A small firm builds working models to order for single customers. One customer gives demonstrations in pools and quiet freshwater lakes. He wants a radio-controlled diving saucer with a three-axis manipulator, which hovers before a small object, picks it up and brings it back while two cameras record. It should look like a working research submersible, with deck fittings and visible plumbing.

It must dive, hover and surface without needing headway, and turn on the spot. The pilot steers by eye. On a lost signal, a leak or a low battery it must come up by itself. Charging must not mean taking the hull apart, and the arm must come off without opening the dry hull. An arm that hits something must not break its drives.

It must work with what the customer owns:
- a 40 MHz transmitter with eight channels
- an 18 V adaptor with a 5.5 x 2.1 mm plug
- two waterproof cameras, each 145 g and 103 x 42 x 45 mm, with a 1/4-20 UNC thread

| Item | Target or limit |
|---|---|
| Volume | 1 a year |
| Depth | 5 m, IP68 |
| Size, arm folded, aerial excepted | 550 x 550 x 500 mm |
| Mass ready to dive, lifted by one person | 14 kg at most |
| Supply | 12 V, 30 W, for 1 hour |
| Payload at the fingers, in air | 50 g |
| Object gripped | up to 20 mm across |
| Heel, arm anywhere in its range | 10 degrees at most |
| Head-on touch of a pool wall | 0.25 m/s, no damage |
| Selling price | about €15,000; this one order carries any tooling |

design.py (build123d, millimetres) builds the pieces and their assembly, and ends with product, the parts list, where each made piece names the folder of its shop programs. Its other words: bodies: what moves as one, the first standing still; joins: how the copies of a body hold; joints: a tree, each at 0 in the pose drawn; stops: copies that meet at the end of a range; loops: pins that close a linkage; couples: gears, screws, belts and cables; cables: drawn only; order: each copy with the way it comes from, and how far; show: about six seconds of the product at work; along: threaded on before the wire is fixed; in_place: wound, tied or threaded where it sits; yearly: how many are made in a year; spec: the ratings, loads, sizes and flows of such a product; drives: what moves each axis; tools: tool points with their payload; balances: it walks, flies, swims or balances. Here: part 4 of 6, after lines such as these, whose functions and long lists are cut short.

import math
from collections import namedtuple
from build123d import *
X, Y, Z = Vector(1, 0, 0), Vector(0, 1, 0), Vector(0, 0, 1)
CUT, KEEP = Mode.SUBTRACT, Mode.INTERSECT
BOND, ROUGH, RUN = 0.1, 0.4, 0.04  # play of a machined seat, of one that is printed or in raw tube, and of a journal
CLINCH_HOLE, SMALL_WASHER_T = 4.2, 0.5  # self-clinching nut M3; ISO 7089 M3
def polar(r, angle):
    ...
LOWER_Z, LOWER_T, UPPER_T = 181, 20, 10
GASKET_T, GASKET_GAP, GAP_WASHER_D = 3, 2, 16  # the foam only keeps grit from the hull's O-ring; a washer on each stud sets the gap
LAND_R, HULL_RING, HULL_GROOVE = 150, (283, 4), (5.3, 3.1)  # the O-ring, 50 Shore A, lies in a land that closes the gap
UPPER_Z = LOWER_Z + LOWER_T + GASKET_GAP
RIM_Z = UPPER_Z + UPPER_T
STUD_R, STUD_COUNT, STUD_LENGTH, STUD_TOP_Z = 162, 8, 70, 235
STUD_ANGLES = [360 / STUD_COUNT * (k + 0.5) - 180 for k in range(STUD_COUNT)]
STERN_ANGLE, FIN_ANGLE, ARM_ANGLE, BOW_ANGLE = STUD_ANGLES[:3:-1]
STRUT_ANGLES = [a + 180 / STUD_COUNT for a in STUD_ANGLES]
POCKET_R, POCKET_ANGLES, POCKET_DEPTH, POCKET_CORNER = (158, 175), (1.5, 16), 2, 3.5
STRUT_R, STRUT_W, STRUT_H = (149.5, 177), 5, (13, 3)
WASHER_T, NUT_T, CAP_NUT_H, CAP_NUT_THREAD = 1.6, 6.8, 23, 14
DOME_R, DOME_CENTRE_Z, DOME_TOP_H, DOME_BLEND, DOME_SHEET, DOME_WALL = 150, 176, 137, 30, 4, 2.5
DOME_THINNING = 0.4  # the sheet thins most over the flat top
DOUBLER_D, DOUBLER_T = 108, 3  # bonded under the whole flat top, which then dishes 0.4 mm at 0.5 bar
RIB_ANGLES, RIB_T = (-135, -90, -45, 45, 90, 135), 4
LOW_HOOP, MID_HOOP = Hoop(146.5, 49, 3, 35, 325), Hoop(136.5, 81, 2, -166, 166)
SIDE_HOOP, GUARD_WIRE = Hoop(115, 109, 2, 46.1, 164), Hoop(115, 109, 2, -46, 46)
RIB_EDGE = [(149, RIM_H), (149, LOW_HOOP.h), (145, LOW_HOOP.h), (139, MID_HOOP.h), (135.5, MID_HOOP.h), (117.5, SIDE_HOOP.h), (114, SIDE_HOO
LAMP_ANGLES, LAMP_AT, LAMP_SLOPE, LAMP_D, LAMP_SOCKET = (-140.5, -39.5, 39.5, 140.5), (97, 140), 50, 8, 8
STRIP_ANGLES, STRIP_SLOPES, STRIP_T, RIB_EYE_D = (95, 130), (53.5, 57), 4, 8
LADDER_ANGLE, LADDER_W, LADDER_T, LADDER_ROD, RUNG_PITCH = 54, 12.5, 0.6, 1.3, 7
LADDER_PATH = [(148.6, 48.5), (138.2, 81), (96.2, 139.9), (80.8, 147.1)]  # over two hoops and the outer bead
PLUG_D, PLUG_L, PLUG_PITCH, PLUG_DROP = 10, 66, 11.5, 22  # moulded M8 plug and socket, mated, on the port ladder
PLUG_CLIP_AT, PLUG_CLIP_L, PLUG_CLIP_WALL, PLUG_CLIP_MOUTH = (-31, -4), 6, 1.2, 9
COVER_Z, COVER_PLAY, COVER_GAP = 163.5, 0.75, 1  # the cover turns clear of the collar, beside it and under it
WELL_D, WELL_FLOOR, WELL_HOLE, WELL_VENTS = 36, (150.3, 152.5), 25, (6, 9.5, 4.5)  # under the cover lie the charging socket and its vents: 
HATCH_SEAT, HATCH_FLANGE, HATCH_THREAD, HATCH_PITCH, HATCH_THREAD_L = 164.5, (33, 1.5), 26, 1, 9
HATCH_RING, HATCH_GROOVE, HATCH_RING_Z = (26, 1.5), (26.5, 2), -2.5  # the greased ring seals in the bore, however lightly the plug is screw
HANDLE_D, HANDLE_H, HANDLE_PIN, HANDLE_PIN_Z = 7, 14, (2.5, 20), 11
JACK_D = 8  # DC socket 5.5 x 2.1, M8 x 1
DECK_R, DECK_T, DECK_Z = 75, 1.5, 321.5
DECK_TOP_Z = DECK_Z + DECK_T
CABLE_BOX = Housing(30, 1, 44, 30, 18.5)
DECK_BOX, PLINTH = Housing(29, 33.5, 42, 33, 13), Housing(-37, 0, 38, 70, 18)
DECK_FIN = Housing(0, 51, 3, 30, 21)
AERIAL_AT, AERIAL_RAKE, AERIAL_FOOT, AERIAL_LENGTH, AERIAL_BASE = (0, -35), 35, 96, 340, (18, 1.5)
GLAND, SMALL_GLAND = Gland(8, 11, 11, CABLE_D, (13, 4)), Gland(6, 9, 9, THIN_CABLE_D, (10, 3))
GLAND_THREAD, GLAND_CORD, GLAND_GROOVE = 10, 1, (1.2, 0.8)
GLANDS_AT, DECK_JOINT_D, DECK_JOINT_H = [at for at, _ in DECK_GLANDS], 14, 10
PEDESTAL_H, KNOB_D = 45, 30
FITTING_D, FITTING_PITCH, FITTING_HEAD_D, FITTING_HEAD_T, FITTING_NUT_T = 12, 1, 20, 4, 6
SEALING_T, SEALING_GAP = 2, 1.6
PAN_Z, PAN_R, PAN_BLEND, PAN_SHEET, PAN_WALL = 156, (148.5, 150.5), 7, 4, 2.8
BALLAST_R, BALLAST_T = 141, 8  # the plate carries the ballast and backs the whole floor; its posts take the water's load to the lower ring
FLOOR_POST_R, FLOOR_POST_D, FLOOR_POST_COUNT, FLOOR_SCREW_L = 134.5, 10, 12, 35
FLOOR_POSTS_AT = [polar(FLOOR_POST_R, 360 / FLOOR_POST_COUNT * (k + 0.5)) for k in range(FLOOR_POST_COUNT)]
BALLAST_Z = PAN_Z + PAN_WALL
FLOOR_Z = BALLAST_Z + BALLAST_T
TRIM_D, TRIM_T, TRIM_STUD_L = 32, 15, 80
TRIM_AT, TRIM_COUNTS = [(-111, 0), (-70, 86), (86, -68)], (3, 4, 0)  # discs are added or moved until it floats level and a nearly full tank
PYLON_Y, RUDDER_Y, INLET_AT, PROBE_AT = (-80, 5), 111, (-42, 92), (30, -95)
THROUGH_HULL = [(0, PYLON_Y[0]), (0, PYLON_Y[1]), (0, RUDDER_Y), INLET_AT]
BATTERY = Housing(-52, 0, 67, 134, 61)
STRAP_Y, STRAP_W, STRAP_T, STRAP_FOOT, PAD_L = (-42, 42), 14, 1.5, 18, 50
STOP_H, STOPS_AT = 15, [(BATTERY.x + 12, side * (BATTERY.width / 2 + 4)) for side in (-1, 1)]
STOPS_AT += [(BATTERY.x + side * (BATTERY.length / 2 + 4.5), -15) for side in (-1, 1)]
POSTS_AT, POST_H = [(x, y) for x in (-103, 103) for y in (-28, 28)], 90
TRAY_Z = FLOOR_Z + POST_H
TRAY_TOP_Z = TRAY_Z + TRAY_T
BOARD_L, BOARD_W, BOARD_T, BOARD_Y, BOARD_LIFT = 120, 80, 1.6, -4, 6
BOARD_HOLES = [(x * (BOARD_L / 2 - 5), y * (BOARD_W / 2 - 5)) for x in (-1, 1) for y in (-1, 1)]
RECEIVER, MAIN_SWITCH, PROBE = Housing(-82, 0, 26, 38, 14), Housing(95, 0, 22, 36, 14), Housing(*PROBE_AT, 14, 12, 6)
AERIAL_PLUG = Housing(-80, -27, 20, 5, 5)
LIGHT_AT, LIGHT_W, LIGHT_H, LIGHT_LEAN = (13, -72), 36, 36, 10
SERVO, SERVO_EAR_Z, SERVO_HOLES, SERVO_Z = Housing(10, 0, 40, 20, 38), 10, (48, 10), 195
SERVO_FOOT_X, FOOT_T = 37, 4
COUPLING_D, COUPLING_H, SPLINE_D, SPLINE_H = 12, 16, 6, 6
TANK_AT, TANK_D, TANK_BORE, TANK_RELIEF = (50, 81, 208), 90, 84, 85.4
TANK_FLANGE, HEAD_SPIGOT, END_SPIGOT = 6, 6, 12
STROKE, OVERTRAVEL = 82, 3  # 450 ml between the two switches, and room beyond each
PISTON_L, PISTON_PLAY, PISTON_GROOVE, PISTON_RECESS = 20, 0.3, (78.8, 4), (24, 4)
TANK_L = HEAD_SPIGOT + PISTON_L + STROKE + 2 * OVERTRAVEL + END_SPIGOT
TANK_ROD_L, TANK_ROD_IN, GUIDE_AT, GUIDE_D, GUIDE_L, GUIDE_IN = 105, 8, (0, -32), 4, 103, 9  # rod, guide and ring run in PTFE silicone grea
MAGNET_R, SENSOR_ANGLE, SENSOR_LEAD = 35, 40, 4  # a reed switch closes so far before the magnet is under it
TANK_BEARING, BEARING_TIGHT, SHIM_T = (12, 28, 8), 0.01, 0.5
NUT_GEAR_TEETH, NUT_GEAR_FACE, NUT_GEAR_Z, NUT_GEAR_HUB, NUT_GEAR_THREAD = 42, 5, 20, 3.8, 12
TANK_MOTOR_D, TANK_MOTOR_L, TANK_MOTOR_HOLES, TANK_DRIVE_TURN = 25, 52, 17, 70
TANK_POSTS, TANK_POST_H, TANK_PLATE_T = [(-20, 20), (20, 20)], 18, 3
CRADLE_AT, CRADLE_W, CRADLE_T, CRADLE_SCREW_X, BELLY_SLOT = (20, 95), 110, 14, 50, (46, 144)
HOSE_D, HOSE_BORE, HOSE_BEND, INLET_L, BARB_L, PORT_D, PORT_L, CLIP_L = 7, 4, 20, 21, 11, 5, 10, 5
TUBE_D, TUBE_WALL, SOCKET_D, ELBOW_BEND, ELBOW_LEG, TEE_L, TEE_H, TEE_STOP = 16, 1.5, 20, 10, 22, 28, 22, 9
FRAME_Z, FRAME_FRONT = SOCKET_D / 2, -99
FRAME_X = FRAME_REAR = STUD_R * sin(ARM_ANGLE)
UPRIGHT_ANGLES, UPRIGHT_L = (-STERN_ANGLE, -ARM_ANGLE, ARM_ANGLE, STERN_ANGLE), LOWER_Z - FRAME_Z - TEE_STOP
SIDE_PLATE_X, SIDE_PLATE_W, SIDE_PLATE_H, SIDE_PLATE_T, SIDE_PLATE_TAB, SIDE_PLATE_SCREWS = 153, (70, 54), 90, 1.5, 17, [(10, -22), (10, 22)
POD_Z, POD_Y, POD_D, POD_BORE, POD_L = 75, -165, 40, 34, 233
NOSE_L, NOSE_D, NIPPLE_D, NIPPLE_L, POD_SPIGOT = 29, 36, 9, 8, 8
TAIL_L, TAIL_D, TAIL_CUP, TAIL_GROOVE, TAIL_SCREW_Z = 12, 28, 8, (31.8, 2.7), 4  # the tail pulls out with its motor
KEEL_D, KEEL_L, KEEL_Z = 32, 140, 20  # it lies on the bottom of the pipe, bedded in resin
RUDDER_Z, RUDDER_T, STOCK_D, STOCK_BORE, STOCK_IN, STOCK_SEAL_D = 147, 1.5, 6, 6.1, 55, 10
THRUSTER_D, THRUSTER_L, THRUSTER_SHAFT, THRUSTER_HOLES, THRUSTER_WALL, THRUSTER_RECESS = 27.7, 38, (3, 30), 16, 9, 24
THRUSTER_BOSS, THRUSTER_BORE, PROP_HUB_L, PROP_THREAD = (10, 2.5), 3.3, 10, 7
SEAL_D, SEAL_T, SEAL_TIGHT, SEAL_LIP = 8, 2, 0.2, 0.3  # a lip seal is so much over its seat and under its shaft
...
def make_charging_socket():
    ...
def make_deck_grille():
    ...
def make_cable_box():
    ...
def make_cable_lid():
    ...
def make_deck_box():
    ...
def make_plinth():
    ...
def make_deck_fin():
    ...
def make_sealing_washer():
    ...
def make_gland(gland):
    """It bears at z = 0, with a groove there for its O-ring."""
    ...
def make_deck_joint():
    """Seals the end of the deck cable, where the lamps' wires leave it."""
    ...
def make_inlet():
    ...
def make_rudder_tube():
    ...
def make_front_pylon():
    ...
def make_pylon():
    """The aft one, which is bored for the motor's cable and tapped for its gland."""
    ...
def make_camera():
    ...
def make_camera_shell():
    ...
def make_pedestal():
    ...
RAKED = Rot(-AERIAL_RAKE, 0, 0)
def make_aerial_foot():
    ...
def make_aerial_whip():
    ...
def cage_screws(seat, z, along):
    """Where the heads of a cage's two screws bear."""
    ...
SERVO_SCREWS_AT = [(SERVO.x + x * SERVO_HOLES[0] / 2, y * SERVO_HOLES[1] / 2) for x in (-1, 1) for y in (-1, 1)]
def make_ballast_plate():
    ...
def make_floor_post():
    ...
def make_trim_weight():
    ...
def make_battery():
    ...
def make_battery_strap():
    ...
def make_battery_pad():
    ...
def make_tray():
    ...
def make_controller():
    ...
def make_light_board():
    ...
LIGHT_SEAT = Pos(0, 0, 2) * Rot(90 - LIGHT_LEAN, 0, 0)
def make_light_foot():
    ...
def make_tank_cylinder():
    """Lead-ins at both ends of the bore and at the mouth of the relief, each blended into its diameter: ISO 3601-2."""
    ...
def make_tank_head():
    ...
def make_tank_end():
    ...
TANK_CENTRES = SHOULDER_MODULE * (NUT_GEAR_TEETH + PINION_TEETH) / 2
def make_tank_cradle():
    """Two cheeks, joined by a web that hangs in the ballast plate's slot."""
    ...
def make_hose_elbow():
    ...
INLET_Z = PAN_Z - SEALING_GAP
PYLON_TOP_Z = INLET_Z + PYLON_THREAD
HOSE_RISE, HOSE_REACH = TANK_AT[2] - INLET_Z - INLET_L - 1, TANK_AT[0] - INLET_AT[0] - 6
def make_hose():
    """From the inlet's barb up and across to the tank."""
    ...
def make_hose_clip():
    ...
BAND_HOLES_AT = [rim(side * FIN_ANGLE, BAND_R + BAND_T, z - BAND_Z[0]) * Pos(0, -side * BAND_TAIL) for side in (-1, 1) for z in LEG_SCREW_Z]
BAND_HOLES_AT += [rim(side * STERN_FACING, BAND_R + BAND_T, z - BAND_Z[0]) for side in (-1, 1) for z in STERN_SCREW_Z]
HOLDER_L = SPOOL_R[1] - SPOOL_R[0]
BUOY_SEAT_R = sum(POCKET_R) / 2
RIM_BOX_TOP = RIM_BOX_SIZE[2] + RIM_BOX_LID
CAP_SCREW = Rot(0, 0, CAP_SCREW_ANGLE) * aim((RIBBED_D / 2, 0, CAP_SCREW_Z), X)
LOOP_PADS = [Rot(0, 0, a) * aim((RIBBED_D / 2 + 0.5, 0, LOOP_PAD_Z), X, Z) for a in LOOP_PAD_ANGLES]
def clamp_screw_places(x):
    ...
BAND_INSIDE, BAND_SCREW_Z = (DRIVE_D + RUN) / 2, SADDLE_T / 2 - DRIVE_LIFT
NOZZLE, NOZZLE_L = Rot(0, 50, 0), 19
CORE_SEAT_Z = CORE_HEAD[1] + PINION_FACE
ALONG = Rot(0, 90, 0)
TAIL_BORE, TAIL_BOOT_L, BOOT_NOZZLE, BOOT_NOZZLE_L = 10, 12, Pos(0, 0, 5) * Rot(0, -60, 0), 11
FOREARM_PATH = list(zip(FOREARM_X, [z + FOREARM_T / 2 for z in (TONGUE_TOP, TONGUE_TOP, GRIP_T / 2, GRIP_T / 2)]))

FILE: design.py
def make_clutch_disc():
    """Its hole has the flat of the motor's shaft."""
    d, thickness = CLUTCH_DISC
    with BuildPart() as part:
        with BuildSketch() as hole:
            Circle(MOTOR_SHAFT[0] / 2 + BOND)
            with Locations((MOTOR_FLAT + BOND, 0)):
                Rectangle(d, d, align=(Align.MIN, Align.CENTER), mode=CUT)
        rod(d, 0, thickness)
        extrude(hole.sketch, thickness, mode=CUT)
    return part.part


def make_clutch_lid():
    return tube(CLUTCH_THREAD, MOTOR_SHAFT[0] + BOND, 0, CLUTCH_LID_T, CLUTCH_LID_HOLES)


JOINT_L = JOINT_X[1] - JOINT_X[0]
JOINT_SCREWS_Z = (JOINT_BORE_L / 2, JOINT_L - JOINT_BORE_L / 2)


def make_universal_joint():
    with BuildPart() as part:  # it runs straight, so its five parts are one piece
        rod(JOINT_D, 0, JOINT_L)
        ease(part, 0.5, 0, JOINT_L)
        for z, turn in ((16, 0), (JOINT_L - 16, 90)):
            for side in (-1, 1):
                block(side * 2, side * 5, -5, 5, z - 4.5, z - 2.5, CUT, Rot(0, 0, turn))
                block(-5, 5, side * 2, side * 5, z + 2.5, z + 4.5, CUT, Rot(0, 0, turn))
        for z in (0, JOINT_L - JOINT_BORE_L):
            bore(SCREW_D + 0.03, z, z + JOINT_BORE_L)
        for z in JOINT_SCREWS_Z:
            bore(3, 0, JOINT_D, aim((0, 0, z), X))
    return part.part


def pipe_path(offset):
    x, y = PIPE_CORNER[0] - offset, PIPE_CORNER[1] + offset
    return [(PIPE_ENDS[0] - MANIFOLD_T / 2, y, 0), (x, y, 0), (x, PIPE_ENDS[1] + MANIFOLD_T / 2, 0)]


def make_pipe(offset):
    return bent_wire(pipe_path(offset), PIPE_D, PIPE_BEND)


def manifold(at, foot):
    """Four ways along the x of its place, on a foot that sits on the arm tube."""
    with BuildPart() as part:
        slab(MANIFOLD_T, 13, -2.5, 2.5, 0.8, at=at)
        slab(MANIFOLD_T - 1, 5, -14, -2, at=at * Pos(0, foot))
        for y in PIPE_OFFSETS:
            bore(PIPE_D + ROUGH, -MANIFOLD_T, MANIFOLD_T, at * Pos(0, y) * ALONG)
        bore(DRIVE_D + 2 * BOND, -DRIVE_L, DRIVE_L, ALONG)
    return part.part


def make_front_manifold():
    return manifold(Pos(PIPE_ENDS[0] - MANIFOLD_T / 2, PIPE_CORNER[1], PIPE_Z), -3.5)


def make_rear_manifold():
    return manifold(Pos(PIPE_CORNER[0], PIPE_ENDS[1] + MANIFOLD_T / 2, PIPE_Z) * Rot(0, 0, 90), -3.5)


LINE_BLOCK_X, LINE_BLOCK_L = NOSE_X[0] + 3.5, 6
LINE_POINTS = [(max(x, LINE_BLOCK_X), 0, z) for x, z in LINE_PATH]


def make_line_block():
    height = LINE_PATH[0][1] - TONGUE_TOP
    with BuildPart() as part:
        slab(LINE_BLOCK_L, 14, 0, height + 2.5, 1)
        for y in spaced(4, LOOP_PITCH):
            bore(PIPE_D + ROUGH, -LINE_BLOCK_L, LINE_BLOCK_L, Pos(0, y, height) * ALONG)
    return part.part


def make_line():
    return bent_wire(LINE_POINTS, PIPE_D, LINE_BEND)


def make_dummy_ram():
    with BuildPart() as part:
        slab(14, 3, 0, 1.5)
        rod(3.2, -7, 7, at=Pos(0, 0, 2.2) * ALONG)
        for x in (-7, 5):
            rod(4.2, x, x + 2, at=Pos(0, 0, 2.2) * ALONG)
    return part.part


def make_neck_knob():
    with BuildPart() as part:
        rod(4, 0, 2)
        hexagon(4.5, 2, 5)
    return part.part


# Gripper

def gripper_outline():
    x0, x1 = GRIP_BAR
    with BuildSketch() as outline:
        with Locations(((x0 + GRIP_LUG) / 2, 0)):
            RectangleRounded(GRIP_LUG - x0, GRIP_W, 1)
        with Locations(((x0 + NECK_X) / 2, 0)):
            Rectangle(x0 - NECK_X, NECK_W)
        fillet(outline.vertices().filter_by(lambda v: abs(v.X - x0) < 0.01 and abs(v.Y) < NECK_W), GRIP_CORNER)
        with Locations((x1, 0)):
            RectangleRounded(20, NUT_POCKET_W, GRIP_CORNER, align=(Align.MIN, Align.CENTER), mode=CUT)
        with Locations(PIVOTS_AT):
            Circle(PIN_HOLE / 2, mode=CUT)
    return outline.sketch


def make_gripper_body():
    with BuildPart() as part:
        extrude(gripper_outline(), GRIP_T / 2, both=True)
        drill(GRIP_HOLES)
    return part.part


CLIP_X = GRIP_X + GRIP_BAR[1] + END_PLAY / 2
SCREW_THREAD_X = CLIP_X + CLIP_GROOVE[1] + SCREW_LAND


def make_gripper_screw():
    """z runs along the arm, from the shoulder axis."""
    with BuildPart() as part:
        rod(SCREW_D, SCREW_X[0], SCREW_THREAD_X)
        add(tube(SCREW_D + 1, CLIP_GROOVE[0], CLIP_X, CLIP_X + CLIP_GROOVE[1]), mode=CUT)  # DIN 6799 3.2
        rod(SCREW_RELIEF[0], SCREW_THREAD_X, SCREW_THREAD_X + SCREW_RELIEF[1])
        rod(3, SCREW_THREAD_X + SCREW_RELIEF[1], SCREW_X[1])
        ease(part, 0.35, *SCREW_X)
        drill(DIMPLE)
    return part.part


def make_gripper_nut():
    with BuildPart() as part:
        slab(NUT_L, NUT_W, -GRIP_T / 2, GRIP_T / 2)
        drill(NUT_HOLES)
    return part.part


def link(forked):
    with BuildPart() as part:
        with BuildSketch():
            with Locations((LINK_L / 2, 0)):
                SlotCenterToCenter(LINK_L, LINK_W)
            if forked:
                Rectangle(LINK_W, FORK_L, align=(Align.CENTER, Align.MAX))
                with Locations((0, -FORK_L)):
                    SlotCenterToCenter(2 * (FORK_L - CRANK + 0.3), NUT_PIN_D + 0.2, rotation=90, mode=CUT)
        extrude(amount=LINK_T)
        drill(LINK_HOLES)
    return part.part


def make_fork_link():
    return link(True)


def make_outer_link():
    return link(False)


LINK_TOP = GRIP_T / 2 + LINK_PLAY + LINK_T
PIN_L = 2 * LINK_TOP + 0.8


def link_pin(length):
    rod(PIN_HEAD[0], 0, PIN_HEAD[1])
    rod(PIN_D + PIN_TIGHT, -length, 0)


def pin_slot():
    slab(PIN_HEAD[0], PIN_SLOT[0], PIN_HEAD[1] - PIN_SLOT[1], PIN_HEAD[1], mode=CUT)


def make_pin_blank():
    with BuildPart() as part:
        link_pin(PIN_L)
        ease(part, 0.3, PIN_HEAD[1], -PIN_L)
        pin_slot()
    return part.part


def make_link_pin():
    """Its end is peened over the far link, with a feeler gauge under that link."""
    with BuildPart() as part:
        link_pin(2 * LINK_TOP)
        rod(PIN_SET_HEAD[0], -2 * LINK_TOP - PIN_SET_HEAD[1], -2 * LINK_TOP)
        ease(part, 0.3, PIN_HEAD[1])
        pin_slot()
    return part.part


FINGER_HOLES_AT = [(0, 0), (0, PIVOT_Y[1] - PIVOT_Y[0])]


def finger_outline():
    back = FINGER_HOLES_AT[1][1] + JAW_FACE
    with BuildSketch() as outline:
        Polygon((-2.6, -JAW_FACE), (FINGER_L, -JAW_FACE), (FINGER_L, 1.5 - JAW_FACE), (4, back), (-2.6, back), align=None)
        fillet(outline.vertices().group_by(Axis.X)[0], 2)
        with Locations(FINGER_HOLES_AT):
            Circle(PIN_HOLE / 2, mode=CUT)
    return outline.sketch


def make_finger():
    with BuildPart() as part:
        extrude(finger_outline(), GRIP_T / 2, both=True)
    return part.part


# Where each copy sits

def raised(places, z):
    return [at * Pos(0, 0, z) for at in places]


def spots(points, z):
    return [Pos(x, y, z) for x, y in points]


def both(angle):
    return -angle, angle


def leg_screws(angles, r):
    return [rim(a, r, z) * ALONG for a in angles for z in LEG_SCREW_Z]


def clinched(places, holes):
    """A nut behind each of these holes of a bracket."""
    return [at * aim(Vector(hole.at) + hole.along * BRACKET_T, hole.along) for at in places for hole in holes]


def motor_screws(motors, z, holes=MOTOR_HOLES):
    return [at * Pos(side * holes / 2, 0, z) for at in motors for side in (-1, 1)]


def set_screw(at, hole, shaft_r, length):
    """A set screw in that hole of a hub, down on its shaft."""
    return at * aim(Vector(0, 0, hole.at[2]) - hole.along * (shaft_r + length), -hole.along)


FLIP = Rot(180, 0, 0)
DOME = Pos(0, 0, DOME_CENTRE_Z)
HATCH = DOME * aim((0, 0, 0), HATCH_WAY, -X)
DOME_TOP_Z = DOME_CENTRE_Z + DOME_TOP_H
DOUBLER_Z = DOME_TOP_Z - DOME_WALL + DOME_THINNING - DOUBLER_T
GLANDS, SMALL_GLANDS = spots(GLANDS_AT[:2], DOME_TOP_Z) + spots(THROUGH_HULL[1:2], PYLON_TOP_Z), spots(GLANDS_AT[2:], DOME_TOP_Z)
HATCH_PLUG = HATCH * Pos(0, 0, HATCH_SEAT)
LADDER_FOOT, LADDER_HEAD = (Vector(r, 0, h) for r, h in LADDER_PATH[1:3])
LADDER_MIDDLE = DOME * rim(LADDER_ANGLE) * aim((LADDER_FOOT + LADDER_HEAD) / 2, LADDER_HEAD - LADDER_FOOT, Y)
RIB_KNEE, RIB_TIP = (Vector(r, 0, h) for r, h in RIB_EDGE[-2:])
TRIM_STACKS = [(Pos(x, y, FLOOR_Z), count) for (x, y), count in zip(TRIM_AT, TRIM_COUNTS)]
HOSE = Pos(*INLET_AT, INLET_Z + INLET_L + 1)
POD = aim((0, POD_Y, POD_Z), Y, -X)
THRUSTER = POD * Pos(0, 0, POD_L - POD_SPIGOT)
RUDDER = Pos(0, RUDDER_Y)
COUPLING = RUDDER * Pos(0, 0, SERVO_Z - 1 - COUPLING_H) * Rot(0, 0, -90)
TANK = aim(TANK_AT, -Y, X)
TANK_END, PISTON = TANK * Pos(0, 0, TANK_L - END_SPIGOT), TANK * Pos(0, 0, HEAD_SPIGOT + OVERTRAVEL)
TANK_DRIVE = TANK_END * Rot(0, 0, TANK_DRIVE_TURN)
TANK_PLATE = TANK_DRIVE * Pos(0, 0, END_TOP + TANK_POST_H)
TANK_MOTOR = TANK_PLATE * Pos(0, TANK_CENTRES, TANK_PLATE_T) * FLIP
LIGHT = Pos(*LIGHT_AT, TRAY_TOP_Z)
BOARD_Z = TRAY_TOP_Z + BOARD_LIFT
BOARD_SCREWS_AT = [(x, y + BOARD_Y) for x, y in BOARD_HOLES]
BAND = Pos(0, BAND_CENTRE_Y, BAND_Z[0])
RIM_BRACKETS = [rim(a, STUD_R, RIM_Z) for a in STUD_ANGLES[1:-1]]
STERN_BRACKETS = [Pos(0, BAND_CENTRE_Y) * rim(a, STERN_STUD.length, RIM_Z) for a in both(STERN_FACING)]
SPOOL_AXLES = [at * Pos(SPOOL_R[0] - STUD_R, 0, SPOOL_Z - RIM_Z) * ALONG for at in STERN_BRACKETS]
FIN_R = LEG_R + BAND_T
BEAM_SEATS, GUSSET_SEATS = leg_screws(both(BOW_ANGLE), LEG_R + BEAM_T), leg_screws([ARM_ANGLE], LEG_R + BRACKET_T)
POST_SEATS = leg_screws(both(FIN_ANGLE), FIN_R + FIN_POST_T)
STERN_SEATS = [BAND * at * ALONG for at in BAND_HOLES_AT[4:]]
SIDE_MOUNT = Pos(0, BAND_CENTRE_Y) * rim(SIDE_MOUNT_ANGLE, BAND_R + BAND_T, SIDE_MOUNT_Z) * aim((0, 0, 0), X, Y)
PEDESTAL = Pos(PLINTH.x, PLINTH.y, DECK_TOP_Z + PLINTH.height)
CAMERAS = [PEDESTAL * Pos(0, 0, PEDESTAL_H), Pos((SIDE_MOUNT * Pos(0, SIDE_MOUNT_RISE, SIDE_MOUNT_OUT)).position) * Rot(0, 0, 180 + RED_CAMERA_YAW)]
AERIAL = Pos(*AERIAL_AT, DECK_TOP_Z)
BOW = aim(BOW_AT, X, Y)
BOW_MOTOR = BOW * Pos(0, 0, BOW_MOTOR_Z)
CLAMP_ANGLES = (-FIN_ANGLE, -BOW_ANGLE, BOW_ANGLE, ARM_ANGLE)
STUD_SEATS = [rim(a, STUD_R, GEAR_Z if a == ARM_ANGLE else PLATE_Z) * Rot(0, 0, 30) for a in STUD_ANGLES]
FREE_STUDS = [rim(a, STUD_R, LOWER_Z) * FLIP for a in STUD_ANGLES if a not in UPRIGHT_ANGLES]
SIDE_PLATES = [rim(a, SIDE_PLATE_X, LOWER_Z) for a in both(90)]
FRAME_CORNERS = [(-FRAME_X, FRAME_FRONT), (FRAME_X, FRAME_FRONT), (FRAME_X, FRAME_REAR), (-FRAME_X, FRAME_REAR)]
CROSS_TUBES = [aim((0, y, FRAME_Z), X) for y in (FRAME_FRONT, FRAME_REAR)]
SIDE_TUBES = [aim((x, (FRAME_FRONT + FRAME_REAR) / 2, FRAME_Z), Y) for x in both(FRAME_X)]
FRAME_FEET = [rim(a, STUD_R, FRAME_Z).position for a in UPRIGHT_ANGLES]
FLOATS = {step: [rim(a + step * FLOAT_STEP, RAIL_R - 0.55, RAIL_Z) * aim((0, 0, 0), Y) for a in FLOAT_GROUPS] for step in (-1, 0, 1)}

PLATE = rim(ARM_ANGLE, SLEW_R, PLATE_Z)
GUSSET_BLOCK = rim(ARM_ANGLE, GUSSET_BLOCK_R, PLATE_Z)
SLEW_GEAR = PLATE * Pos(0, 0, PLATE_T) * Rot(0, 0, GEAR_TURN)
TURRET = Pos(PLATE.position.X, PLATE.position.Y) * Rot(0, 0, SLEW_HEADING)
TOP_COLLAR = TURRET * Pos(0, 0, SPINDLE_TOP_Z - TOP_COLLAR_H) * Rot(0, 0, 180)
BLOCK = TURRET * aim((0, TURRET_Y[1], SHOULDER_Z), Y, -X)
SHAFT = TURRET * Pos(0, 0, SHOULDER_Z) * Rot(0, -ARM_SLOPE, 0) * aim((0, 0, 0), Y, X)
LOCK_GEAR = TURRET * aim((0, SHAFT_Y[0], SHOULDER_Z), Y, -X)
ARM = TURRET * Pos(0, ARM_Y, SHOULDER_Z) * Rot(0, -ARM_SLOPE, 0)
SADDLES = [
    TURRET * aim((0, TURRET_Y[0], SLEW_SADDLE_Z), -Y, Z),
    TURRET * aim((TURRET_W / 2, SHOULDER_SADDLE_Y, SHOULDER_Z), X, Y),
    ARM * aim((ARM_SADDLE_X, -DRIVE_LIFT, 0), Y, X),
]
DRIVES = [
    TURRET * aim((0, -SLEW_CENTRES, SLEW_DRIVE_Z), -Z, Y),
    TURRET * aim((SHOULDER_CENTRES, SHOULDER_DRIVE_Y, SHOULDER_Z), Y, -X),
    ARM * aim((ARM_DRIVE_X, 0, 0), X, Y),
]
DRIVE_MOTORS = raised(DRIVES, -DRIVE_WALL)
# Each pinion is turned until a gap faces its wheel's tooth
SHOULDER_MESH = 180 / PINION_TEETH + ARM_SLOPE * WHEEL_TEETH / PINION_TEETH
ROTORS = [at * Rot(0, 0, turn) for at, turn in zip(DRIVE_MOTORS, (180 / SLEW_PINION_TEETH, SHOULDER_MESH, 0))]
TANK_ROTOR = TANK_MOTOR * Rot(0, 0, 90)
CORES = [at * Rot(0, 0, -90) * Pos(0, 0, DRIVE_WALL + gap) for at, gap in zip(ROTORS, (PINION_GAP, SHOULDER_CORE_GAP))]
TANK_PINION = TANK_DRIVE * Pos(0, TANK_CENTRES, NUT_GEAR_Z + PINION_FACE + PINION_HUB) * FLIP * Rot(0, 0, 90)
GRIP_AXIS = ROTORS[2] * Pos(0, 0, DRIVE_WALL - ARM_DRIVE_X)
UNIVERSAL_JOINT = GRIP_AXIS * Pos(0, 0, JOINT_X[0])
TAILS = [at * Pos(0, 0, -DRIVE_L) * FLIP for at in DRIVES]
NOZZLES = [at * NOZZLE for at in (TAILS[0], TAILS[1] * Rot(0, 0, SHOULDER_CAP_TURN))]
TAIL_NOZZLE = TAILS[2] * Pos(0, 0, TAIL_CAP_L) * BOOT_NOZZLE
BANDS = [at * Pos(x, 0, DRIVE_LIFT) for at in SADDLES for x in spaced(2, BAND_PITCH)]
BAND_SEATS = [at * aim((0, side * (BAND_INSIDE + TUBE_BAND_T), BAND_SCREW_Z), side * Y) for at in BANDS for side in (-1, 1)]
BAND_STUD = BAND_SEATS.pop(3)
ARM_SIDES = [ARM, ARM * FLIP]
FOREARM_KNEE, FOREARM_TIP = (Vector(x, 0, z) for x, z in FOREARM_PATH[1:3])
GRIP_SIDES = [at * Pos(GRIP_X, 0) for at in ARM_SIDES]
FORKS, OUTERS = ([at * Pos(0, y) * Rot(0, 0, LINK_ANGLE) for at in GRIP_SIDES] for y in PIVOT_Y)
NUT = GRIP_SIDES[0] * Pos(NUT_X, 0)
LINK_LEVELS = (-LINK_TOP, LINK_TOP - LINK_T)
LOOP_BLOCKS = [
    *[BOW * at for at in LOOP_PADS],
    *[TURRET * Pos(0, TURRET_Y[1] + y, SHOULDER_Z + BLOCK_H / 2) for y in (4, BLOCK_L - 4)],
    SADDLES[1] * aim((0, DRIVE_D / 2, SADDLE_T / 2), Y, X),
    *[SADDLES[2] * aim((x, -DRIVE_D / 2, SADDLE_T / 2), -Y, X) for x in (-9, 9)],
]

PLACES = {
    # Hull
    "Lower ring": [Pos(0, 0, LOWER_Z)],
    "Lower hull": [Pos(0, 0, PAN_Z)],
    "Hull ring": [Pos(0, 0, UPPER_Z - HULL_GROOVE[1] / 2)],
    "Gasket": [Pos(0, 0, UPPER_Z - (GASKET_GAP + GASKET_T) / 2)],
    "Gap washer": [rim(a, STUD_R, UPPER_Z - GASKET_GAP) for a in STUD_ANGLES],
    "Upper ring": [Pos(0, 0, UPPER_Z)],
    "Stud": [rim(a, STUD_R, STUD_TOP_Z) for a in STUD_ANGLES],
    "Lock nut": FREE_STUDS,
    "Flange washer": STUD_SEATS,
    "Flange nut": raised(STUD_SEATS, WASHER_T),
    "Cap nut": raised([at for a, at in zip(STUD_ANGLES, STUD_SEATS) if a != ARM_ANGLE], WASHER_T + NUT_T) + raised(FREE_STUDS, NUT_T),
    "Dome": [DOME],
    "Doubler": [Pos(0, 0, DOUBLER_Z)],
    "Window": [DOME * rim(-45)],
    "Sill": [DOME * rim(0)],
    "Rib": [DOME * rim(a) for a in RIB_ANGLES],
    "Rib foot": [DOME * rim(a) for a in RIB_ANGLES if abs(a) > 45],
    "Strut": [rim(a, STRUT_R[0], RIM_Z) for a in STRUT_ANGLES],
    "Low hoop": [DOME * rim(LOW_HOOP.start, 0, LOW_HOOP.h)],
    "Middle hoop": [DOME * rim(MID_HOOP.start, 0, MID_HOOP.h)],
    "Side hoop": [DOME * rim(a, 0, SIDE_HOOP.h) for a in (-SIDE_HOOP.end, SIDE_HOOP.start)],
    "Guard wire": [DOME * rim(GUARD_WIRE.start, 0, GUARD_WIRE.h)],
    "Mesh collar": [DOME],
    "Deck lamp": raised([DOME * at for at in LAMP_PLACES], 3),
    "Light strip": [DOME * rim(STRIP_ANGLES[0])],
    "Rib eye": [DOME * rim(RIB_ANGLES[4]) * aim(RIB_TIP + (RIB_KNEE - RIB_TIP) / 6, (RIB_KNEE - RIB_TIP).cross(Y), RIB_KNEE - RIB_TIP)],
    "Ladder": [DOME * rim(a) for a in both(LADDER_ANGLE)],
    "Cable plug": [LADDER_MIDDLE * Pos(x, -LADDER_T / 2 - PLUG_LIFT, -PLUG_DROP) for x in spaced(2, PLUG_PITCH)],
    "Plug clip": [LADDER_MIDDLE * Pos(0, -LADDER_T / 2, z) for z in PLUG_CLIP_AT],
    "Hatch collar": [HATCH],
    "Hatch cover": raised([HATCH], COVER_Z),
    "Hatch plug": [HATCH_PLUG],
    "Hatch ring": raised([HATCH_PLUG], HATCH_RING_Z),
    "Handle pin": [HATCH_PLUG * aim((-HANDLE_PIN[1] / 2, 0, HANDLE_PIN_Z), X)],
    "Charging well": [HATCH],
    "Charging socket": raised([HATCH], WELL_FLOOR[1]),
    "Socket nut": [HATCH * Pos(0, 0, WELL_FLOOR[0]) * FLIP],
    # Deck
    "Gland": GLANDS,
    "Small gland": SMALL_GLANDS,
    "Gland ring": raised(GLANDS, GLAND_GROOVE[1] / 2),
    "Small gland ring": raised(SMALL_GLANDS, GLAND_GROOVE[1] / 2),
    "Gland nut": [at * FLIP * Rot(0, 0, 30) for at in spots(GLANDS_AT[:2], DOUBLER_Z)],
    "Small gland nut": [at * FLIP for at in spots(GLANDS_AT[2:], DOUBLER_Z)],
    "Deck joint": raised(SMALL_GLANDS[:1], SMALL_GLAND.height),
    "Deck grille": [Pos(0, 0, DECK_Z)],
    "Cable box": spots([CABLE_BOX[:2]], DECK_TOP_Z),
    "Cable lid": spots([CABLE_BOX[:2]], DECK_TOP_Z + CABLE_BOX.height),
    "Deck box": spots([DECK_BOX[:2]], DECK_TOP_Z),
    "Plinth": spots([PLINTH[:2]], DECK_TOP_Z),
    "Deck fin": spots([DECK_FIN[:2]], DECK_TOP_Z),
    "Pedestal": [PEDESTAL],
    "Top camera": CAMERAS[:1],
    "Top camera shell": CAMERAS[:1],
    "Aerial foot": [AERIAL],
    "Aerial whip": [AERIAL * RAKED],
    # Chassis
    "Ballast plate": [Pos(0, 0, BALLAST_Z)],
    "Floor post": spots(FLOOR_POSTS_AT, FLOOR_Z),
    "Floor screw": [at * FLIP for at in spots(FLOOR_POSTS_AT, BALLAST_Z)],
    "Trim stud": [at * Pos(0, 0, TRIM_STUD_L + 1 - BALLAST_T) for at, _ in TRIM_STACKS],
    "Trim weight": [at * Pos(0, 0, k * TRIM_T) for at, count in TRIM_STACKS for k in range(count)],
    "Trim nut": [at * Pos(0, 0, count * TRIM_T) for at, count in TRIM_STACKS],
    "Hull washer": spots(THROUGH_HULL, PAN_Z - (SEALING_GAP + SEALING_T) / 2),
    "Hull nut": spots(THROUGH_HULL, FLOOR_Z),
    "Pylon": spots(THROUGH_HULL[1:2], INLET_Z),
    "Front pylon": spots(THROUGH_HULL[:1], INLET_Z),
    "Rudder tube": spots(THROUGH_HULL[2:3], INLET_Z),
    "Inlet": spots([INLET_AT], INLET_Z),
    "Leak probe": spots([PROBE_AT], BALLAST_Z),
    "Battery": spots([BATTERY[:2]], FLOOR_Z),
    "Battery strap": [Pos(BATTERY.x, y, FLOOR_Z) for y in STRAP_Y],
    "Battery pad": [Pos(BATTERY.x, y, FLOOR_Z + BATTERY.height + GASKET_GAP - GASKET_T) for y in STRAP_Y],
    "Strap screw": spots(STRAP_SCREWS_AT, FLOOR_Z + STRAP_T),
    "Battery stop": spots(STOPS_AT, FLOOR_Z),
    "Tray post": spots(POSTS_AT, FLOOR_Z),
    "Tray": [Pos(0, 0, TRAY_Z)],

    "Tray screw": spots(POSTS_AT, TRAY_TOP_Z),
    "Board spacer": spots(BOARD_SCREWS_AT, TRAY_TOP_Z),
    "Spacer nut": [at * FLIP for at in spots(BOARD_SCREWS_AT, TRAY_Z)],
    "Controller": [Pos(0, BOARD_Y, BOARD_Z)],
    "Board screw": spots(BOARD_SCREWS_AT, BOARD_Z + BOARD_T),
    "Receiver": spots([RECEIVER[:2]], TRAY_TOP_Z),
    "Main switch": spots([MAIN_SWITCH[:2]], TRAY_TOP_Z),
    "Aerial plug": spots([AERIAL_PLUG[:2]], TRAY_TOP_Z),
    "Light foot": [LIGHT],
    "Light board": [LIGHT * LIGHT_SEAT],
    # Piston tank
    "Tank cradle": [Pos(TANK_AT[0], TANK_AT[1] - z, FLOOR_Z) for z in CRADLE_AT],
    "Cradle screw": spots(CRADLE_SCREWS_AT, FLOOR_Z + FOOT_T),
    "Tank cylinder": [TANK],
    "Tank head": [TANK],
    "Hose elbow": [TANK * aim((0, 0, -TANK_FLANGE), -Z, -X)],
    "Hose": [HOSE],
    "Hose clip": [HOSE * Pos(0, 0, 2), HOSE * aim((HOSE_REACH - 2, 0, HOSE_RISE), -X, Y)],
    "Tank end": [TANK_END],
    "End screw": [TANK_END * aim((*polar(TANK_D / 2, a), END_SPIGOT / 2), polar(1, a)) for a in END_SCREW_ANGLES],
    "Bearing outer ring": [TANK_END],
    "Bearing inner ring": [TANK_END],
    "Nut gear": [TANK_DRIVE],
    "Nut gear shim": raised([TANK_END], -SHIM_T),
    "Nut gear clip": raised([TANK_END], -SHIM_T - 1.25),
    "Tank post": [TANK_DRIVE * at for at in spots(TANK_POSTS, END_TOP)],
    "Tank plate": [TANK_PLATE],
    "Tank plate screw": [TANK_PLATE * at for at in spots(TANK_POSTS, TANK_PLATE_T)],
    "Tank motor": [TANK_MOTOR],
    "Tank motor shaft": [TANK_ROTOR],
    "Tank motor screw": motor_screws([TANK_MOTOR], TANK_PLATE_T, TANK_MOTOR_HOLES),
    "Tank pinion": [TANK_PINION],
    "Pinion screw": [set_screw(TANK_PINION, PINION_HOLES[0], MOTOR_FLAT, 4)],
    "Piston": [PISTON],
    "Piston ring": raised([PISTON], PISTON_L / 2),
    "Piston rod": raised([PISTON], PISTON_L - PISTON_RECESS[1] - TANK_ROD_IN + TANK_ROD_L),
    "Guide rod": [PISTON * Pos(*GUIDE_AT, PISTON_L - GUIDE_IN)],
    "Magnet": [PISTON * Pos(*polar(MAGNET_R, SENSOR_ANGLE), PISTON_L - 3)],
    "Tank sensor": [PISTON * Rot(0, 0, SENSOR_ANGLE) * aim((TANK_D / 2, 0, PISTON_L - 1.5 + z), X, Z) for z in (-SENSOR_LEAD, STROKE + SENSOR_LEAD)],
    # Rudder and pod
    "Rudder": raised([RUDDER], RUDDER_Z),
    "Rudder stock": raised([RUDDER], RUDDER_Z - STOCK_IN),
    "Rudder seal": raised([RUDDER], INLET_Z - FITTING_HEAD_T),
    "Rudder coupling": [COUPLING],
    "Coupling screw": [set_screw(COUPLING, hole, d / 2, 3) for hole, d in zip(COUPLING_HOLES, (STOCK_D, SPLINE_D))],
    "Servo bracket": [RUDDER * Pos(SERVO.x, 0, FLOOR_Z) * Rot(0, 0, turn) for turn in (0, 180)],
    "Bracket screw": spots(SERVO_FEET_AT, FLOOR_Z + FOOT_T),
    "Servo": raised([RUDDER], SERVO_Z),
    "Servo spline": raised([RUDDER], SERVO_Z),
    "Servo screw": [RUDDER * at for at in spots(SERVO_SCREWS_AT, SERVO_Z + SERVO_EAR_Z + 2.5)],
    "Pod tube": [POD],
    "Pod nose": [POD * FLIP],
    "Pod sleeve": [POD],
    "Keel weight": [POD * Pos(0, (KEEL_D - POD_BORE) / 2 + BOND, KEEL_Z)],
    "Pod collar": [POD * Pos(0, 0, y - POD_Y) for y in PYLON_Y],
    "Pod tail": [THRUSTER],
    "Tail ring": raised([THRUSTER], -TAIL_CUP / 2),
    "Tail screw": [THRUSTER * at for at in cage_screws(POD_D, TAIL_SCREW_Z, Y)],
    "Main motor": [THRUSTER],
    "Main motor shaft": [THRUSTER],
    "Thruster seal": raised([THRUSTER, BOW_MOTOR], THRUSTER_WALL - SEAL_T),
    "Thruster screw": motor_screws([THRUSTER, BOW_MOTOR], THRUSTER_WALL, THRUSTER_HOLES),
    "Main propeller": raised([THRUSTER], THRUSTER_SHAFT[1] - PROP_THREAD),
    "Main cage": [THRUSTER],
    # Frame
    "Upright": [Pos(at + Z * TEE_STOP) for at in FRAME_FEET],
    "Tee": [Pos(at) * Rot(0, 0, 90 * (at.Y < 0)) for at in FRAME_FEET],
    "Elbow": [Pos(x, y, FRAME_Z) * Rot(0, 0, 90 * k) for k, (x, y) in enumerate(FRAME_CORNERS)],
    "Cross tube": CROSS_TUBES,
    "Side tube": SIDE_TUBES,
    "Skid weight": [CROSS_TUBES[1], SIDE_TUBES[0]],
    "Side plate": SIDE_PLATES,
    "Side plate screw": [at * FLIP for at in spots(SIDE_PLATE_SCREWS_AT, LOWER_Z - SIDE_PLATE_T)],
    # Rim
    "Rim bracket": RIM_BRACKETS,
    "Stern bracket": STERN_BRACKETS,
    "Leg nut": clinched(RIM_BRACKETS, BRACKET_HOLES),
    "Stern nut": clinched(STERN_BRACKETS, STERN_BRACKET_HOLES),
    "Rim washer": BEAM_SEATS + GUSSET_SEATS + STERN_SEATS + POST_SEATS,
    "Long rail": [rim(RAILS[0][0] - RAIL_OVER, 0, RAIL_Z)],
    "Short rail": [rim(RAILS[1][0] - RAIL_OVER, 0, RAIL_Z)],
    "Yellow float": FLOATS[-1] + FLOATS[1],
    "Black float": FLOATS[0] + [rim(ARM_ANGLE, HANGING_FLOAT_R, PLATE_Z - FLOAT_L / 2)],
    "Blue float": [rim(a, BLUE_FLOAT_R, BLUE_FLOAT_Z) * aim((0, 0, 0), Y) for a in BLUE_FLOAT_ANGLES],
    "Rail clamp": [rim(a, RAIL_R, FOOT_Z) for a in CLAMP_ANGLES],
    "Float post": [rim(a, RAIL_R, FOOT_Z) for a in BLUE_FLOAT_ANGLES],
    "Clamp screw": [rim(a, FOOT_SCREW_R, FOOT_Z - BRACKET_T) * FLIP for a in STUD_ANGLES[1:-1]],
    "Stern band": [BAND],
    "Stern screw": raised(STERN_SEATS, SMALL_WASHER_T),
    "Fin post": [rim(a, FIN_R, FIN_POST_Z[0]) * aim((0, 0, 0), X, Y) for a in both(FIN_ANGLE)],
    "Post screw": raised(POST_SEATS, SMALL_WASHER_T),
    "Port fin": [rim(FIN_ANGLE, FIN_R, FIN_Z[0])],
    "Starboard fin": [rim(-FIN_ANGLE, FIN_R, FIN_Z[0])],
    "Fin screw": [rim(a, FIN_R + FIN_POST_T, z) * ALONG for a in both(FIN_ANGLE) for z in FIN_SCREW_Z],
    "Fin nut": [rim(a, FIN_R - FIN_T, z) * ALONG * FLIP for a in both(FIN_ANGLE) for z in FIN_SCREW_Z],
    "Side mount": [SIDE_MOUNT],
    "Side camera": CAMERAS[1:],
    "Side camera shell": CAMERAS[1:],
    "Spool holder": [at * Pos(SPOOL_R[0] - STUD_R, 0, BRACKET_T) for at in STERN_BRACKETS],
    "Holder screw": [at * Pos(HOLDER_SCREW_R - STUD_R, 0, 2 * BRACKET_T) for at in STERN_BRACKETS],
    "Spool": raised(SPOOL_AXLES, BRACKET_T),
    "Spool bolt": [at * FLIP for at in SPOOL_AXLES],
    "Spool nut": raised(SPOOL_AXLES, HOLDER_L),
    "Buoy seat": [rim(a, BUOY_SEAT_R, RIM_Z - POCKET_DEPTH) for a in both(BUOY_ANGLE)],
    "Buoy": [rim(a, BUOY_R, BUOY_Z) for a in both(BUOY_ANGLE)],
    "Vent box": [Pos(RIM_BOX_R, -RIM_BOX_Y, RIM_Z)],
    "Vent": [Pos(RIM_BOX_R, -RIM_BOX_Y, RIM_Z + RIM_BOX_TOP)],
    "Filter box": [Pos(RIM_BOX_R, RIM_BOX_Y, RIM_Z)],
    "Stern grille": [rim(a, STERN_GRILLE_R, RIM_Z) for a in both(STERN_GRILLE_ANGLE)],
    "Guard strip": [rim(GUARD_STRIP_ANGLES[0], 0, GUARD_STRIP_Z[0])],
    # Bow cylinder
    "Bow cradle": [Pos()],
    "Bow cradle screw": raised(BEAM_SEATS, SMALL_WASHER_T),
    "Bow tube": [BOW],
    "Lamp ring": [BOW],
    "Lamp band": raised([BOW], LAMP_RING_Z[1]),
    "Bezel": [BOW],
    "Bezel ring": raised([BOW], LAMP_RING_Z[0] - RING_GROOVE / 2),
    "Lens": raised([BOW], LENS_Z),
    "Spot lamp": raised([BOW], LENS_Z + LENS_T),
    "Bow LED": [BOW * aim((*polar(BOW_D / 2, a), z), polar(1, a)) for z, a in BOW_LEDS],
    "Walkway": [BOW],
    "Cap ring": raised([BOW], MOTOR_CAP_Z[0] - RING_CORD / 2),
    "Motor cap": [BOW],
    "Cap seal": raised([BOW], CAP_SEAL_Z),
    "Cap screw": [BOW * CAP_SCREW],
    "Cap potting": [BOW * aim((RIBBED_D / 2 - 0.5, 0, BOW_CABLE_Z), X)],
    "Cap band": [BOW],
    "Thruster collar": [BOW_MOTOR],
    "Collar ring": raised([BOW], MOTOR_CAP_Z[1] + COLLAR_GROOVE[1] / 2),
    "Collar port": [BOW * aim((0, THRUSTER_COLLAR_D / 2, COLLAR_PORT_Z), Y, X)],
    "Bow motor": [BOW_MOTOR],
    "Bow motor shaft": [BOW_MOTOR],
    "Bow propeller": raised([BOW_MOTOR], THRUSTER_SHAFT[1] - PROP_THREAD),
    "Bow cage": [BOW_MOTOR],
    "Cage screw": [BOW_MOTOR * at for at in cage_screws(THRUSTER_COLLAR_D, CAGE_SCREW_Z, X)],
    "Loop block": LOOP_BLOCKS,
    # Slew
    "Gusset": [rim(ARM_ANGLE, LEG_R, PLATE_Z)],
    "Leg screw": raised(GUSSET_SEATS, SMALL_WASHER_T),
    "Gusset block": [GUSSET_BLOCK],
    "Gusset screw": [GUSSET_BLOCK * aim(Vector(hole.at) - hole.along * BRACKET_T, -hole.along) for hole in GUSSET_BLOCK_HOLES[2:]],
    "Arm plate": [PLATE],
    "Plate screw": [GUSSET_BLOCK * Pos(x, 0, PLATE_T) for x in PLATE_SCREWS_X],
    "Slew gear": [SLEW_GEAR],
    "Gear dowel": [SLEW_GEAR * Pos(*DOWEL_AT, 0.5 - PLATE_T)],
    "Slew stop": [SLEW_GEAR * at for at in spots(SLEW_STOPS_AT, GEAR_HUB_H + GEAR_FACE)],
    "Spindle": raised([TURRET], SPINDLE_Z),
    "Spindle nut": [PLATE * FLIP * Rot(0, 0, 30)],
    "Thrust collar": raised([TURRET], SPINDLE_Z + SPINDLE_SHOULDER[1]),
    "Top collar": [TOP_COLLAR],
    "Collar screw": [set_screw(TOP_COLLAR, TOP_COLLAR_HOLES[0], (SPINDLE_D - RUN) / 2, 5)],
    "Junction": raised([TURRET], JUNCTION_Z),
    "Junction gel": raised([TURRET], JUNCTION_Z),
    "Cable clamp": raised([TURRET], JUNCTION_Z),
    "Cable clamp screw": [TURRET * Pos(0, 0, JUNCTION_Z) * at for at in clamp_screw_places(-CABLE_CLAMP[0])],
    "Junction screw": [TURRET * at for at in spots(JUNCTION_SCREWS, TURRET_Z + TURRET_H + JUNCTION_FOOT_T)],
    "Turret": raised([TURRET], TURRET_Z),
    "Turret bush": [TURRET * Pos(0, 0, TURRET_Z) * FLIP, TURRET * Pos(0, 0, TURRET_Z + TURRET_H)],
    "Slew saddle": SADDLES[:1],
    "Slew pin": [SADDLES[0] * aim(Vector(SLEW_PIN_HOLE.at) + X * SLEW_PIN_IN, -X)],
    "Spare bolt": [SADDLES[0] * aim((x, DRIVE_D / 2, SADDLE_T / 2), Y) for x in SPARE_BOLTS],
    "Eye bolt": [TURRET * Pos(0, EYE_Y, TURRET_Z + TURRET_H)],
    "Slew motor": DRIVE_MOTORS[:1],
    "Slew motor shaft": ROTORS[:1],
    "Slew pinion": CORES[:1],
    "Slew cap": [TAILS[0]],
    # All three sealed drives
    "Drive tube": DRIVES,
    "Drive seal": raised(DRIVES, -SEAL_T),
    "Drive screw": motor_screws(DRIVES, 0),
    "Potting dam": raised(DRIVES, TUBE_POTTING_Z[1]),
    "Tube potting": DRIVES,
    "Saddle screw": [at * Pos(x, 0, SADDLE_T) for at, xs in zip(SADDLES, SADDLE_SCREWS_X) for x in xs],
    "Tube band": BANDS,
    "Band screw": BAND_SEATS,
    "Band stud": raised([BAND_STUD], 10),
    "Band nut": [BAND_STUD],
    "Pinion core": CORES,
    "Core screw": [set_screw(at, CORE_HOLES[0], MOTOR_FLAT, 4) for at in CORES],
    "Core washer": raised(CORES, CORE_SEAT_Z),
    "Disc spring": raised(CORES, CORE_SEAT_Z + SHIM_T),
    "Core nut": raised(CORES, CORE_SEAT_Z + SHIM_T + DISC_SPRING[3]),
    "Lead potting": raised(NOZZLES, NOZZLE_L) + raised([TAIL_NOZZLE], BOOT_NOZZLE_L),
    # Shoulder
    "Shoulder saddle": SADDLES[1:2],
    "Shoulder motor": DRIVE_MOTORS[1:2],
    "Shoulder motor shaft": ROTORS[1:2],
    "Shoulder pinion": [CORES[1] * Pos(0, 0, CORE_HEAD[1]) * Rot(0, 0, 90)],
    "Shoulder cap": [TAILS[1] * Rot(0, 0, SHOULDER_CAP_TURN)],
    "Bearing block": [BLOCK],
    "Shoulder bush": [BLOCK * FLIP, BLOCK * Pos(0, 0, BLOCK_L)],
    "Block screw": [BLOCK * Pos(0, y, BLOCK_L) for y in both(BLOCK_SCREW_Z)],
    "Shoulder pin": [BLOCK * at for at in spots(STOP_PINS_AT, STOP_PIN_Z)],
    "Lead clip": [TURRET],
    "Shoulder shaft": [SHAFT],
    "Lock gear": [LOCK_GEAR],
    "Lock screw": [set_screw(LOCK_GEAR, LOCK_HOLES[0], (SHAFT_D - RUN) / 2, 6)],
    "Stop finger": raised([SHAFT], HEX_Y),
    "Wheel": [SHAFT * Pos(0, 0, HEX_Y + STOP_T), SHAFT * Pos(0, 0, ARM_Y - DRIVE_LIFT) * FLIP],  # the second is only the arm's flange
    "Boot": [SHAFT],
    # Arm
    "Arm saddle": SADDLES[2:],
    "Arm screw": [SADDLES[2] * aim((-ARM_SADDLE_X, SHAFT_HEX / 2 + 8, SADDLE_T / 2), Y)],
    "Gripper motor": DRIVE_MOTORS[2:],
    "Gripper motor shaft": ROTORS[2:],
    "Tail cap": TAILS[2:],
    "Tail boot": raised(TAILS[2:], TAIL_CAP_L),
    "Nose collar": [ARM],
    "Forearm strap": ARM_SIDES,
    "Root screw": [at * Pos(x, 0, TONGUE_TOP + FOREARM_T) for at in ARM_SIDES for x in FOREARM_ROOT_SCREWS],
    "Root nut": [at * Pos(x, 0, TONGUE_TOP - TONGUE_T) * FLIP for at in ARM_SIDES for x in FOREARM_ROOT_SCREWS],
    "Tip screw": [at * Pos(x, 0, GRIP_T / 2 + FOREARM_T) for at in ARM_SIDES for x in FOREARM_TIP_SCREWS],
    "Clutch cup": [GRIP_AXIS],
    "Clutch disc": raised([GRIP_AXIS], CLUTCH_X + CLUTCH_DEPTH - CLUTCH_DISC[1]),
    "Wave washer": raised([GRIP_AXIS], CLUTCH_X + CLUTCH_LID_T),
    "Clutch lid": raised([GRIP_AXIS], CLUTCH_X),
    "Universal joint": [UNIVERSAL_JOINT],
    "Joint screw": [UNIVERSAL_JOINT * aim((MOTOR_FLAT + 3, 0, z), X) for z in JOINT_SCREWS_Z],
    "Front manifold": [ARM],
    "Rear manifold": [ARM],
    **{f"Pipe {letter}": raised([ARM], PIPE_Z) for letter in "ABCD"},
    "Line block": [ARM * Pos(LINE_BLOCK_X, 0, TONGUE_TOP)],
    "Line": [ARM * Pos(0, spaced(4, LOOP_PITCH)[-1])],
    "Dummy ram": [at * Pos(RAM_X, 0, TONGUE_TOP + FOREARM_T) for at in ARM_SIDES],
    "Small ram": [ARM * aim((FOREARM_KNEE + FOREARM_TIP) / 2, (FOREARM_TIP - FOREARM_KNEE).cross(Y), FOREARM_TIP - FOREARM_KNEE) * Pos(2, 0, FOREARM_T / 2),
                  ARM * aim((ARM_SADDLE_X + BAND_PITCH / 2, -5, BAND_INSIDE + TUBE_BAND_T), Z, Y)],
    # Gripper
    "Gripper body": GRIP_SIDES[:1],
    "Neck knob": [at * aim((FOREARM_TIP_SCREWS[1], NECK_W / 2, 0), Y) for at in ARM_SIDES],
    "Gripper screw": [GRIP_AXIS],
    "Screw clip": [ARM * aim((CLIP_X + 0.05, 0, 0), X, Z)],
    "Thrust washer": [ARM * aim((JOINT_X[1], 0, 0), X, Z)],
    "Gripper nut": [NUT],
    "Stop washer": raised([GRIP_AXIS], GRIP_X + STOP_X),
    "Buffer": raised([GRIP_AXIS], GRIP_X + STOP_X + SHIM_T),
    "Stop nut": [GRIP_AXIS * Pos(0, 0, GRIP_X + STOP_X + SHIM_T + BUFFER_T + k * STOP_NUT_T) for k in (0, 1)],
    "Nut pin": [NUT * Pos(0, y, -NUT_PIN_L / 2) for y in both(NUT_PIN_Y)],
    "Fork link": [at * Pos(0, 0, z) for at in FORKS for z in LINK_LEVELS],
    "Outer link": [at * Pos(0, 0, z) for at in OUTERS for z in LINK_LEVELS],
    "Link pin": [at * Pos(x, 0) * turn * Pos(0, 0, LINK_TOP) for links in (FORKS, OUTERS) for at, turn in zip(links, (Pos(), FLIP)) for x in (0, LINK_L)],
    "Finger": [at * Pos(LINK_L, 0) * Rot(0, 0, -LINK_ANGLE) for at in FORKS],
}


def placed(name, piece):
    return [at * piece for at in PLACES[name]]


if __name__ == "__main__":
    assembly = Compound(children=[
        *placed("Lower ring", make_lower_ring()),  # Lower ring

        *placed("Lower hull", make_lower_hull()),  # Lower hull
        *placed("Hull ring", make_o_ring(*HULL_RING)),  # Hull ring
        *placed("Gasket", make_gasket()),  # Gasket
        *placed("Gap washer", make_gap_washer()),  # Gap washer
        *placed("Upper ring", make_upper_ring()),  # Upper ring
        *placed("Stud", tube(8, 0, -STUD_LENGTH, 0)),  # Stud
        *placed("Lock nut", make_nut(8, 13, NUT_T)),  # Lock nut
        *placed("Flange washer", tube(16, 8.4, 0, WASHER_T)),  # Flange washer
        *placed("Flange nut", make_nut(8, 13, NUT_T)),  # Flange nut
        *placed("Cap nut", make_cap_nut(8, 13, NUT_T, CAP_NUT_H, CAP_NUT_THREAD)),  # Cap nut
        *placed("Dome", make_dome()),  # Dome
        *placed("Doubler", make_doubler()),  # Doubler
        *placed("Window", make_window()),  # Window
        *placed("Sill", make_sill()),  # Sill
        *placed("Rib", make_rib()),  # Rib
        *placed("Rib foot", make_rib_foot()),  # Rib foot
        *placed("Strut", make_strut()),  # Strut
        *placed("Low hoop", make_hoop(LOW_HOOP)),  # Low hoop
        *placed("Middle hoop", make_hoop(MID_HOOP)),  # Middle hoop
        *placed("Side hoop", make_hoop(SIDE_HOOP)),  # Side hoop
        *placed("Guard wire", make_hoop(GUARD_WIRE)),  # Guard wire
        *placed("Mesh collar", make_mesh_collar()),  # Mesh collar
        *placed("Deck lamp", make_led(LAMP_D, 12)),  # Deck lamp
        *placed("Light strip", make_light_strip()),  # Light strip
        *placed("Rib eye", make_rib_eye()),  # Rib eye
        *placed("Ladder", make_ladder()),  # Ladder
        *placed("Cable plug", make_cable_plug()),  # Cable plug
        *placed("Plug clip", make_plug_clip()),  # Plug clip
        *placed("Hatch collar", make_hatch_collar()),  # Hatch collar
        *placed("Hatch cover", make_hatch_cover()),  # Hatch cover
        *placed("Hatch plug", make_hatch_plug()),  # Hatch plug
        *placed("Hatch ring", make_o_ring(*HATCH_RING)),  # Hatch ring
        *placed("Handle pin", tube(HANDLE_PIN[0], 0, 0, HANDLE_PIN[1])),  # Handle pin
        *placed("Charging well", make_charging_well()),  # Charging well
        *placed("Charging socket", make_charging_socket()),  # Charging socket
        *placed("Socket nut", make_nut(JACK_D, 13, 4)),  # Socket nut
        *placed("Gland", make_gland(GLAND)),  # Gland
        *placed("Small gland", make_gland(SMALL_GLAND)),  # Small gland
        *placed("Gland ring", make_o_ring(GLAND.d, GLAND_CORD)),  # Gland ring
        *placed("Small gland ring", make_o_ring(SMALL_GLAND.d, GLAND_CORD)),  # Small gland ring
        *placed("Gland nut", make_nut(GLAND.d, *GLAND.nut)),  # Gland nut
        *placed("Small gland nut", make_nut(SMALL_GLAND.d, *SMALL_GLAND.nut)),  # Small gland nut
        *placed("Deck joint", make_deck_joint()),  # Deck joint
        *placed("Deck grille", make_deck_grille()),  # Deck grille
        *placed("Cable box", make_cable_box()),  # Cable box
        *placed("Cable lid", make_cable_lid()),  # Cable lid
        *placed("Deck box", make_deck_box()),  # Deck box
        *placed("Plinth", make_plinth()),  # Plinth
        *placed("Deck fin", make_deck_fin()),  # Deck fin
        *placed("Pedestal", make_pedestal()),  # Pedestal
        *placed("Top camera", make_camera()),  # Top camera
        *placed("Top camera shell", make_camera_shell()),  # Top camera shell
        *placed("Aerial foot", make_aerial_foot()),  # Aerial foot
        *placed("Aerial whip", make_aerial_whip()),  # Aerial whip
        *placed("Ballast plate", make_ballast_plate()),  # Ballast plate
        *placed("Floor post", make_floor_post()),  # Floor post
        *placed("Floor screw", make_sunk_screw(4, FLOOR_SCREW_L)),  # Floor screw
        *placed("Trim stud", tube(6, 0, -TRIM_STUD_L, 0)),  # Trim stud
        *placed("Trim weight", make_trim_weight()),  # Trim weight
        *placed("Trim nut", make_nut(6, 10, 5.2)),  # Trim nut
        *placed("Hull washer", make_sealing_washer()),  # Hull washer
        *placed("Hull nut", make_nut(FITTING_D, 18, FITTING_NUT_T)),  # Hull nut
        *placed("Pylon", make_pylon()),  # Pylon
        *placed("Front pylon", make_front_pylon()),  # Front pylon
        *placed("Rudder tube", make_rudder_tube()),  # Rudder tube
        *placed("Inlet", make_inlet()),  # Inlet
        *placed("Leak probe", make_module(PROBE)),  # Leak probe
        *placed("Battery", make_battery()),  # Battery
        *placed("Battery strap", make_battery_strap()),  # Battery strap
        *placed("Battery pad", make_battery_pad()),  # Battery pad
        *placed("Strap screw", make_pan_screw(4, 8)),  # Strap screw
        *placed("Battery stop", make_standoff(4, 7, STOP_H, 6)),  # Battery stop
        *placed("Tray post", make_standoff(4, 7, POST_H, 6)),  # Tray post
        *placed("Tray", make_tray()),  # Tray
        *placed("Tray screw", make_pan_screw(4, 10)),  # Tray screw
        *placed("Board spacer", make_standoff(3, 5.5, BOARD_LIFT, 6)),  # Board spacer
        *placed("Spacer nut", make_nut(3, 5.5, 2.4)),  # Spacer nut
        *placed("Controller", make_controller()),  # Controller
        *placed("Board screw", make_pan_screw(3, 6)),  # Board screw
        *placed("Receiver", make_module(RECEIVER)),  # Receiver
        *placed("Main switch", make_module(MAIN_SWITCH)),  # Main switch
        *placed("Aerial plug", make_module(AERIAL_PLUG)),  # Aerial plug
        *placed("Light foot", make_light_foot()),  # Light foot
        *placed("Light board", make_light_board()),  # Light board
        *placed("Tank cradle", make_tank_cradle()),  # Tank cradle
        *placed("Cradle screw", make_pan_screw(4, 10)),  # Cradle screw
        *placed("Tank cylinder", make_tank_cylinder()),  # Tank cylinder
        *placed("Tank head", make_tank_head()),  # Tank head
        *placed("Hose elbow", make_hose_elbow()),  # Hose elbow
        *placed("Hose", make_hose()),  # Hose
        *placed("Hose clip", make_hose_clip()),  # Hose clip
        *placed("Tank end", make_tank_end()),  # Tank end
        *placed("End screw", make_pan_screw(4, 12)),  # End screw
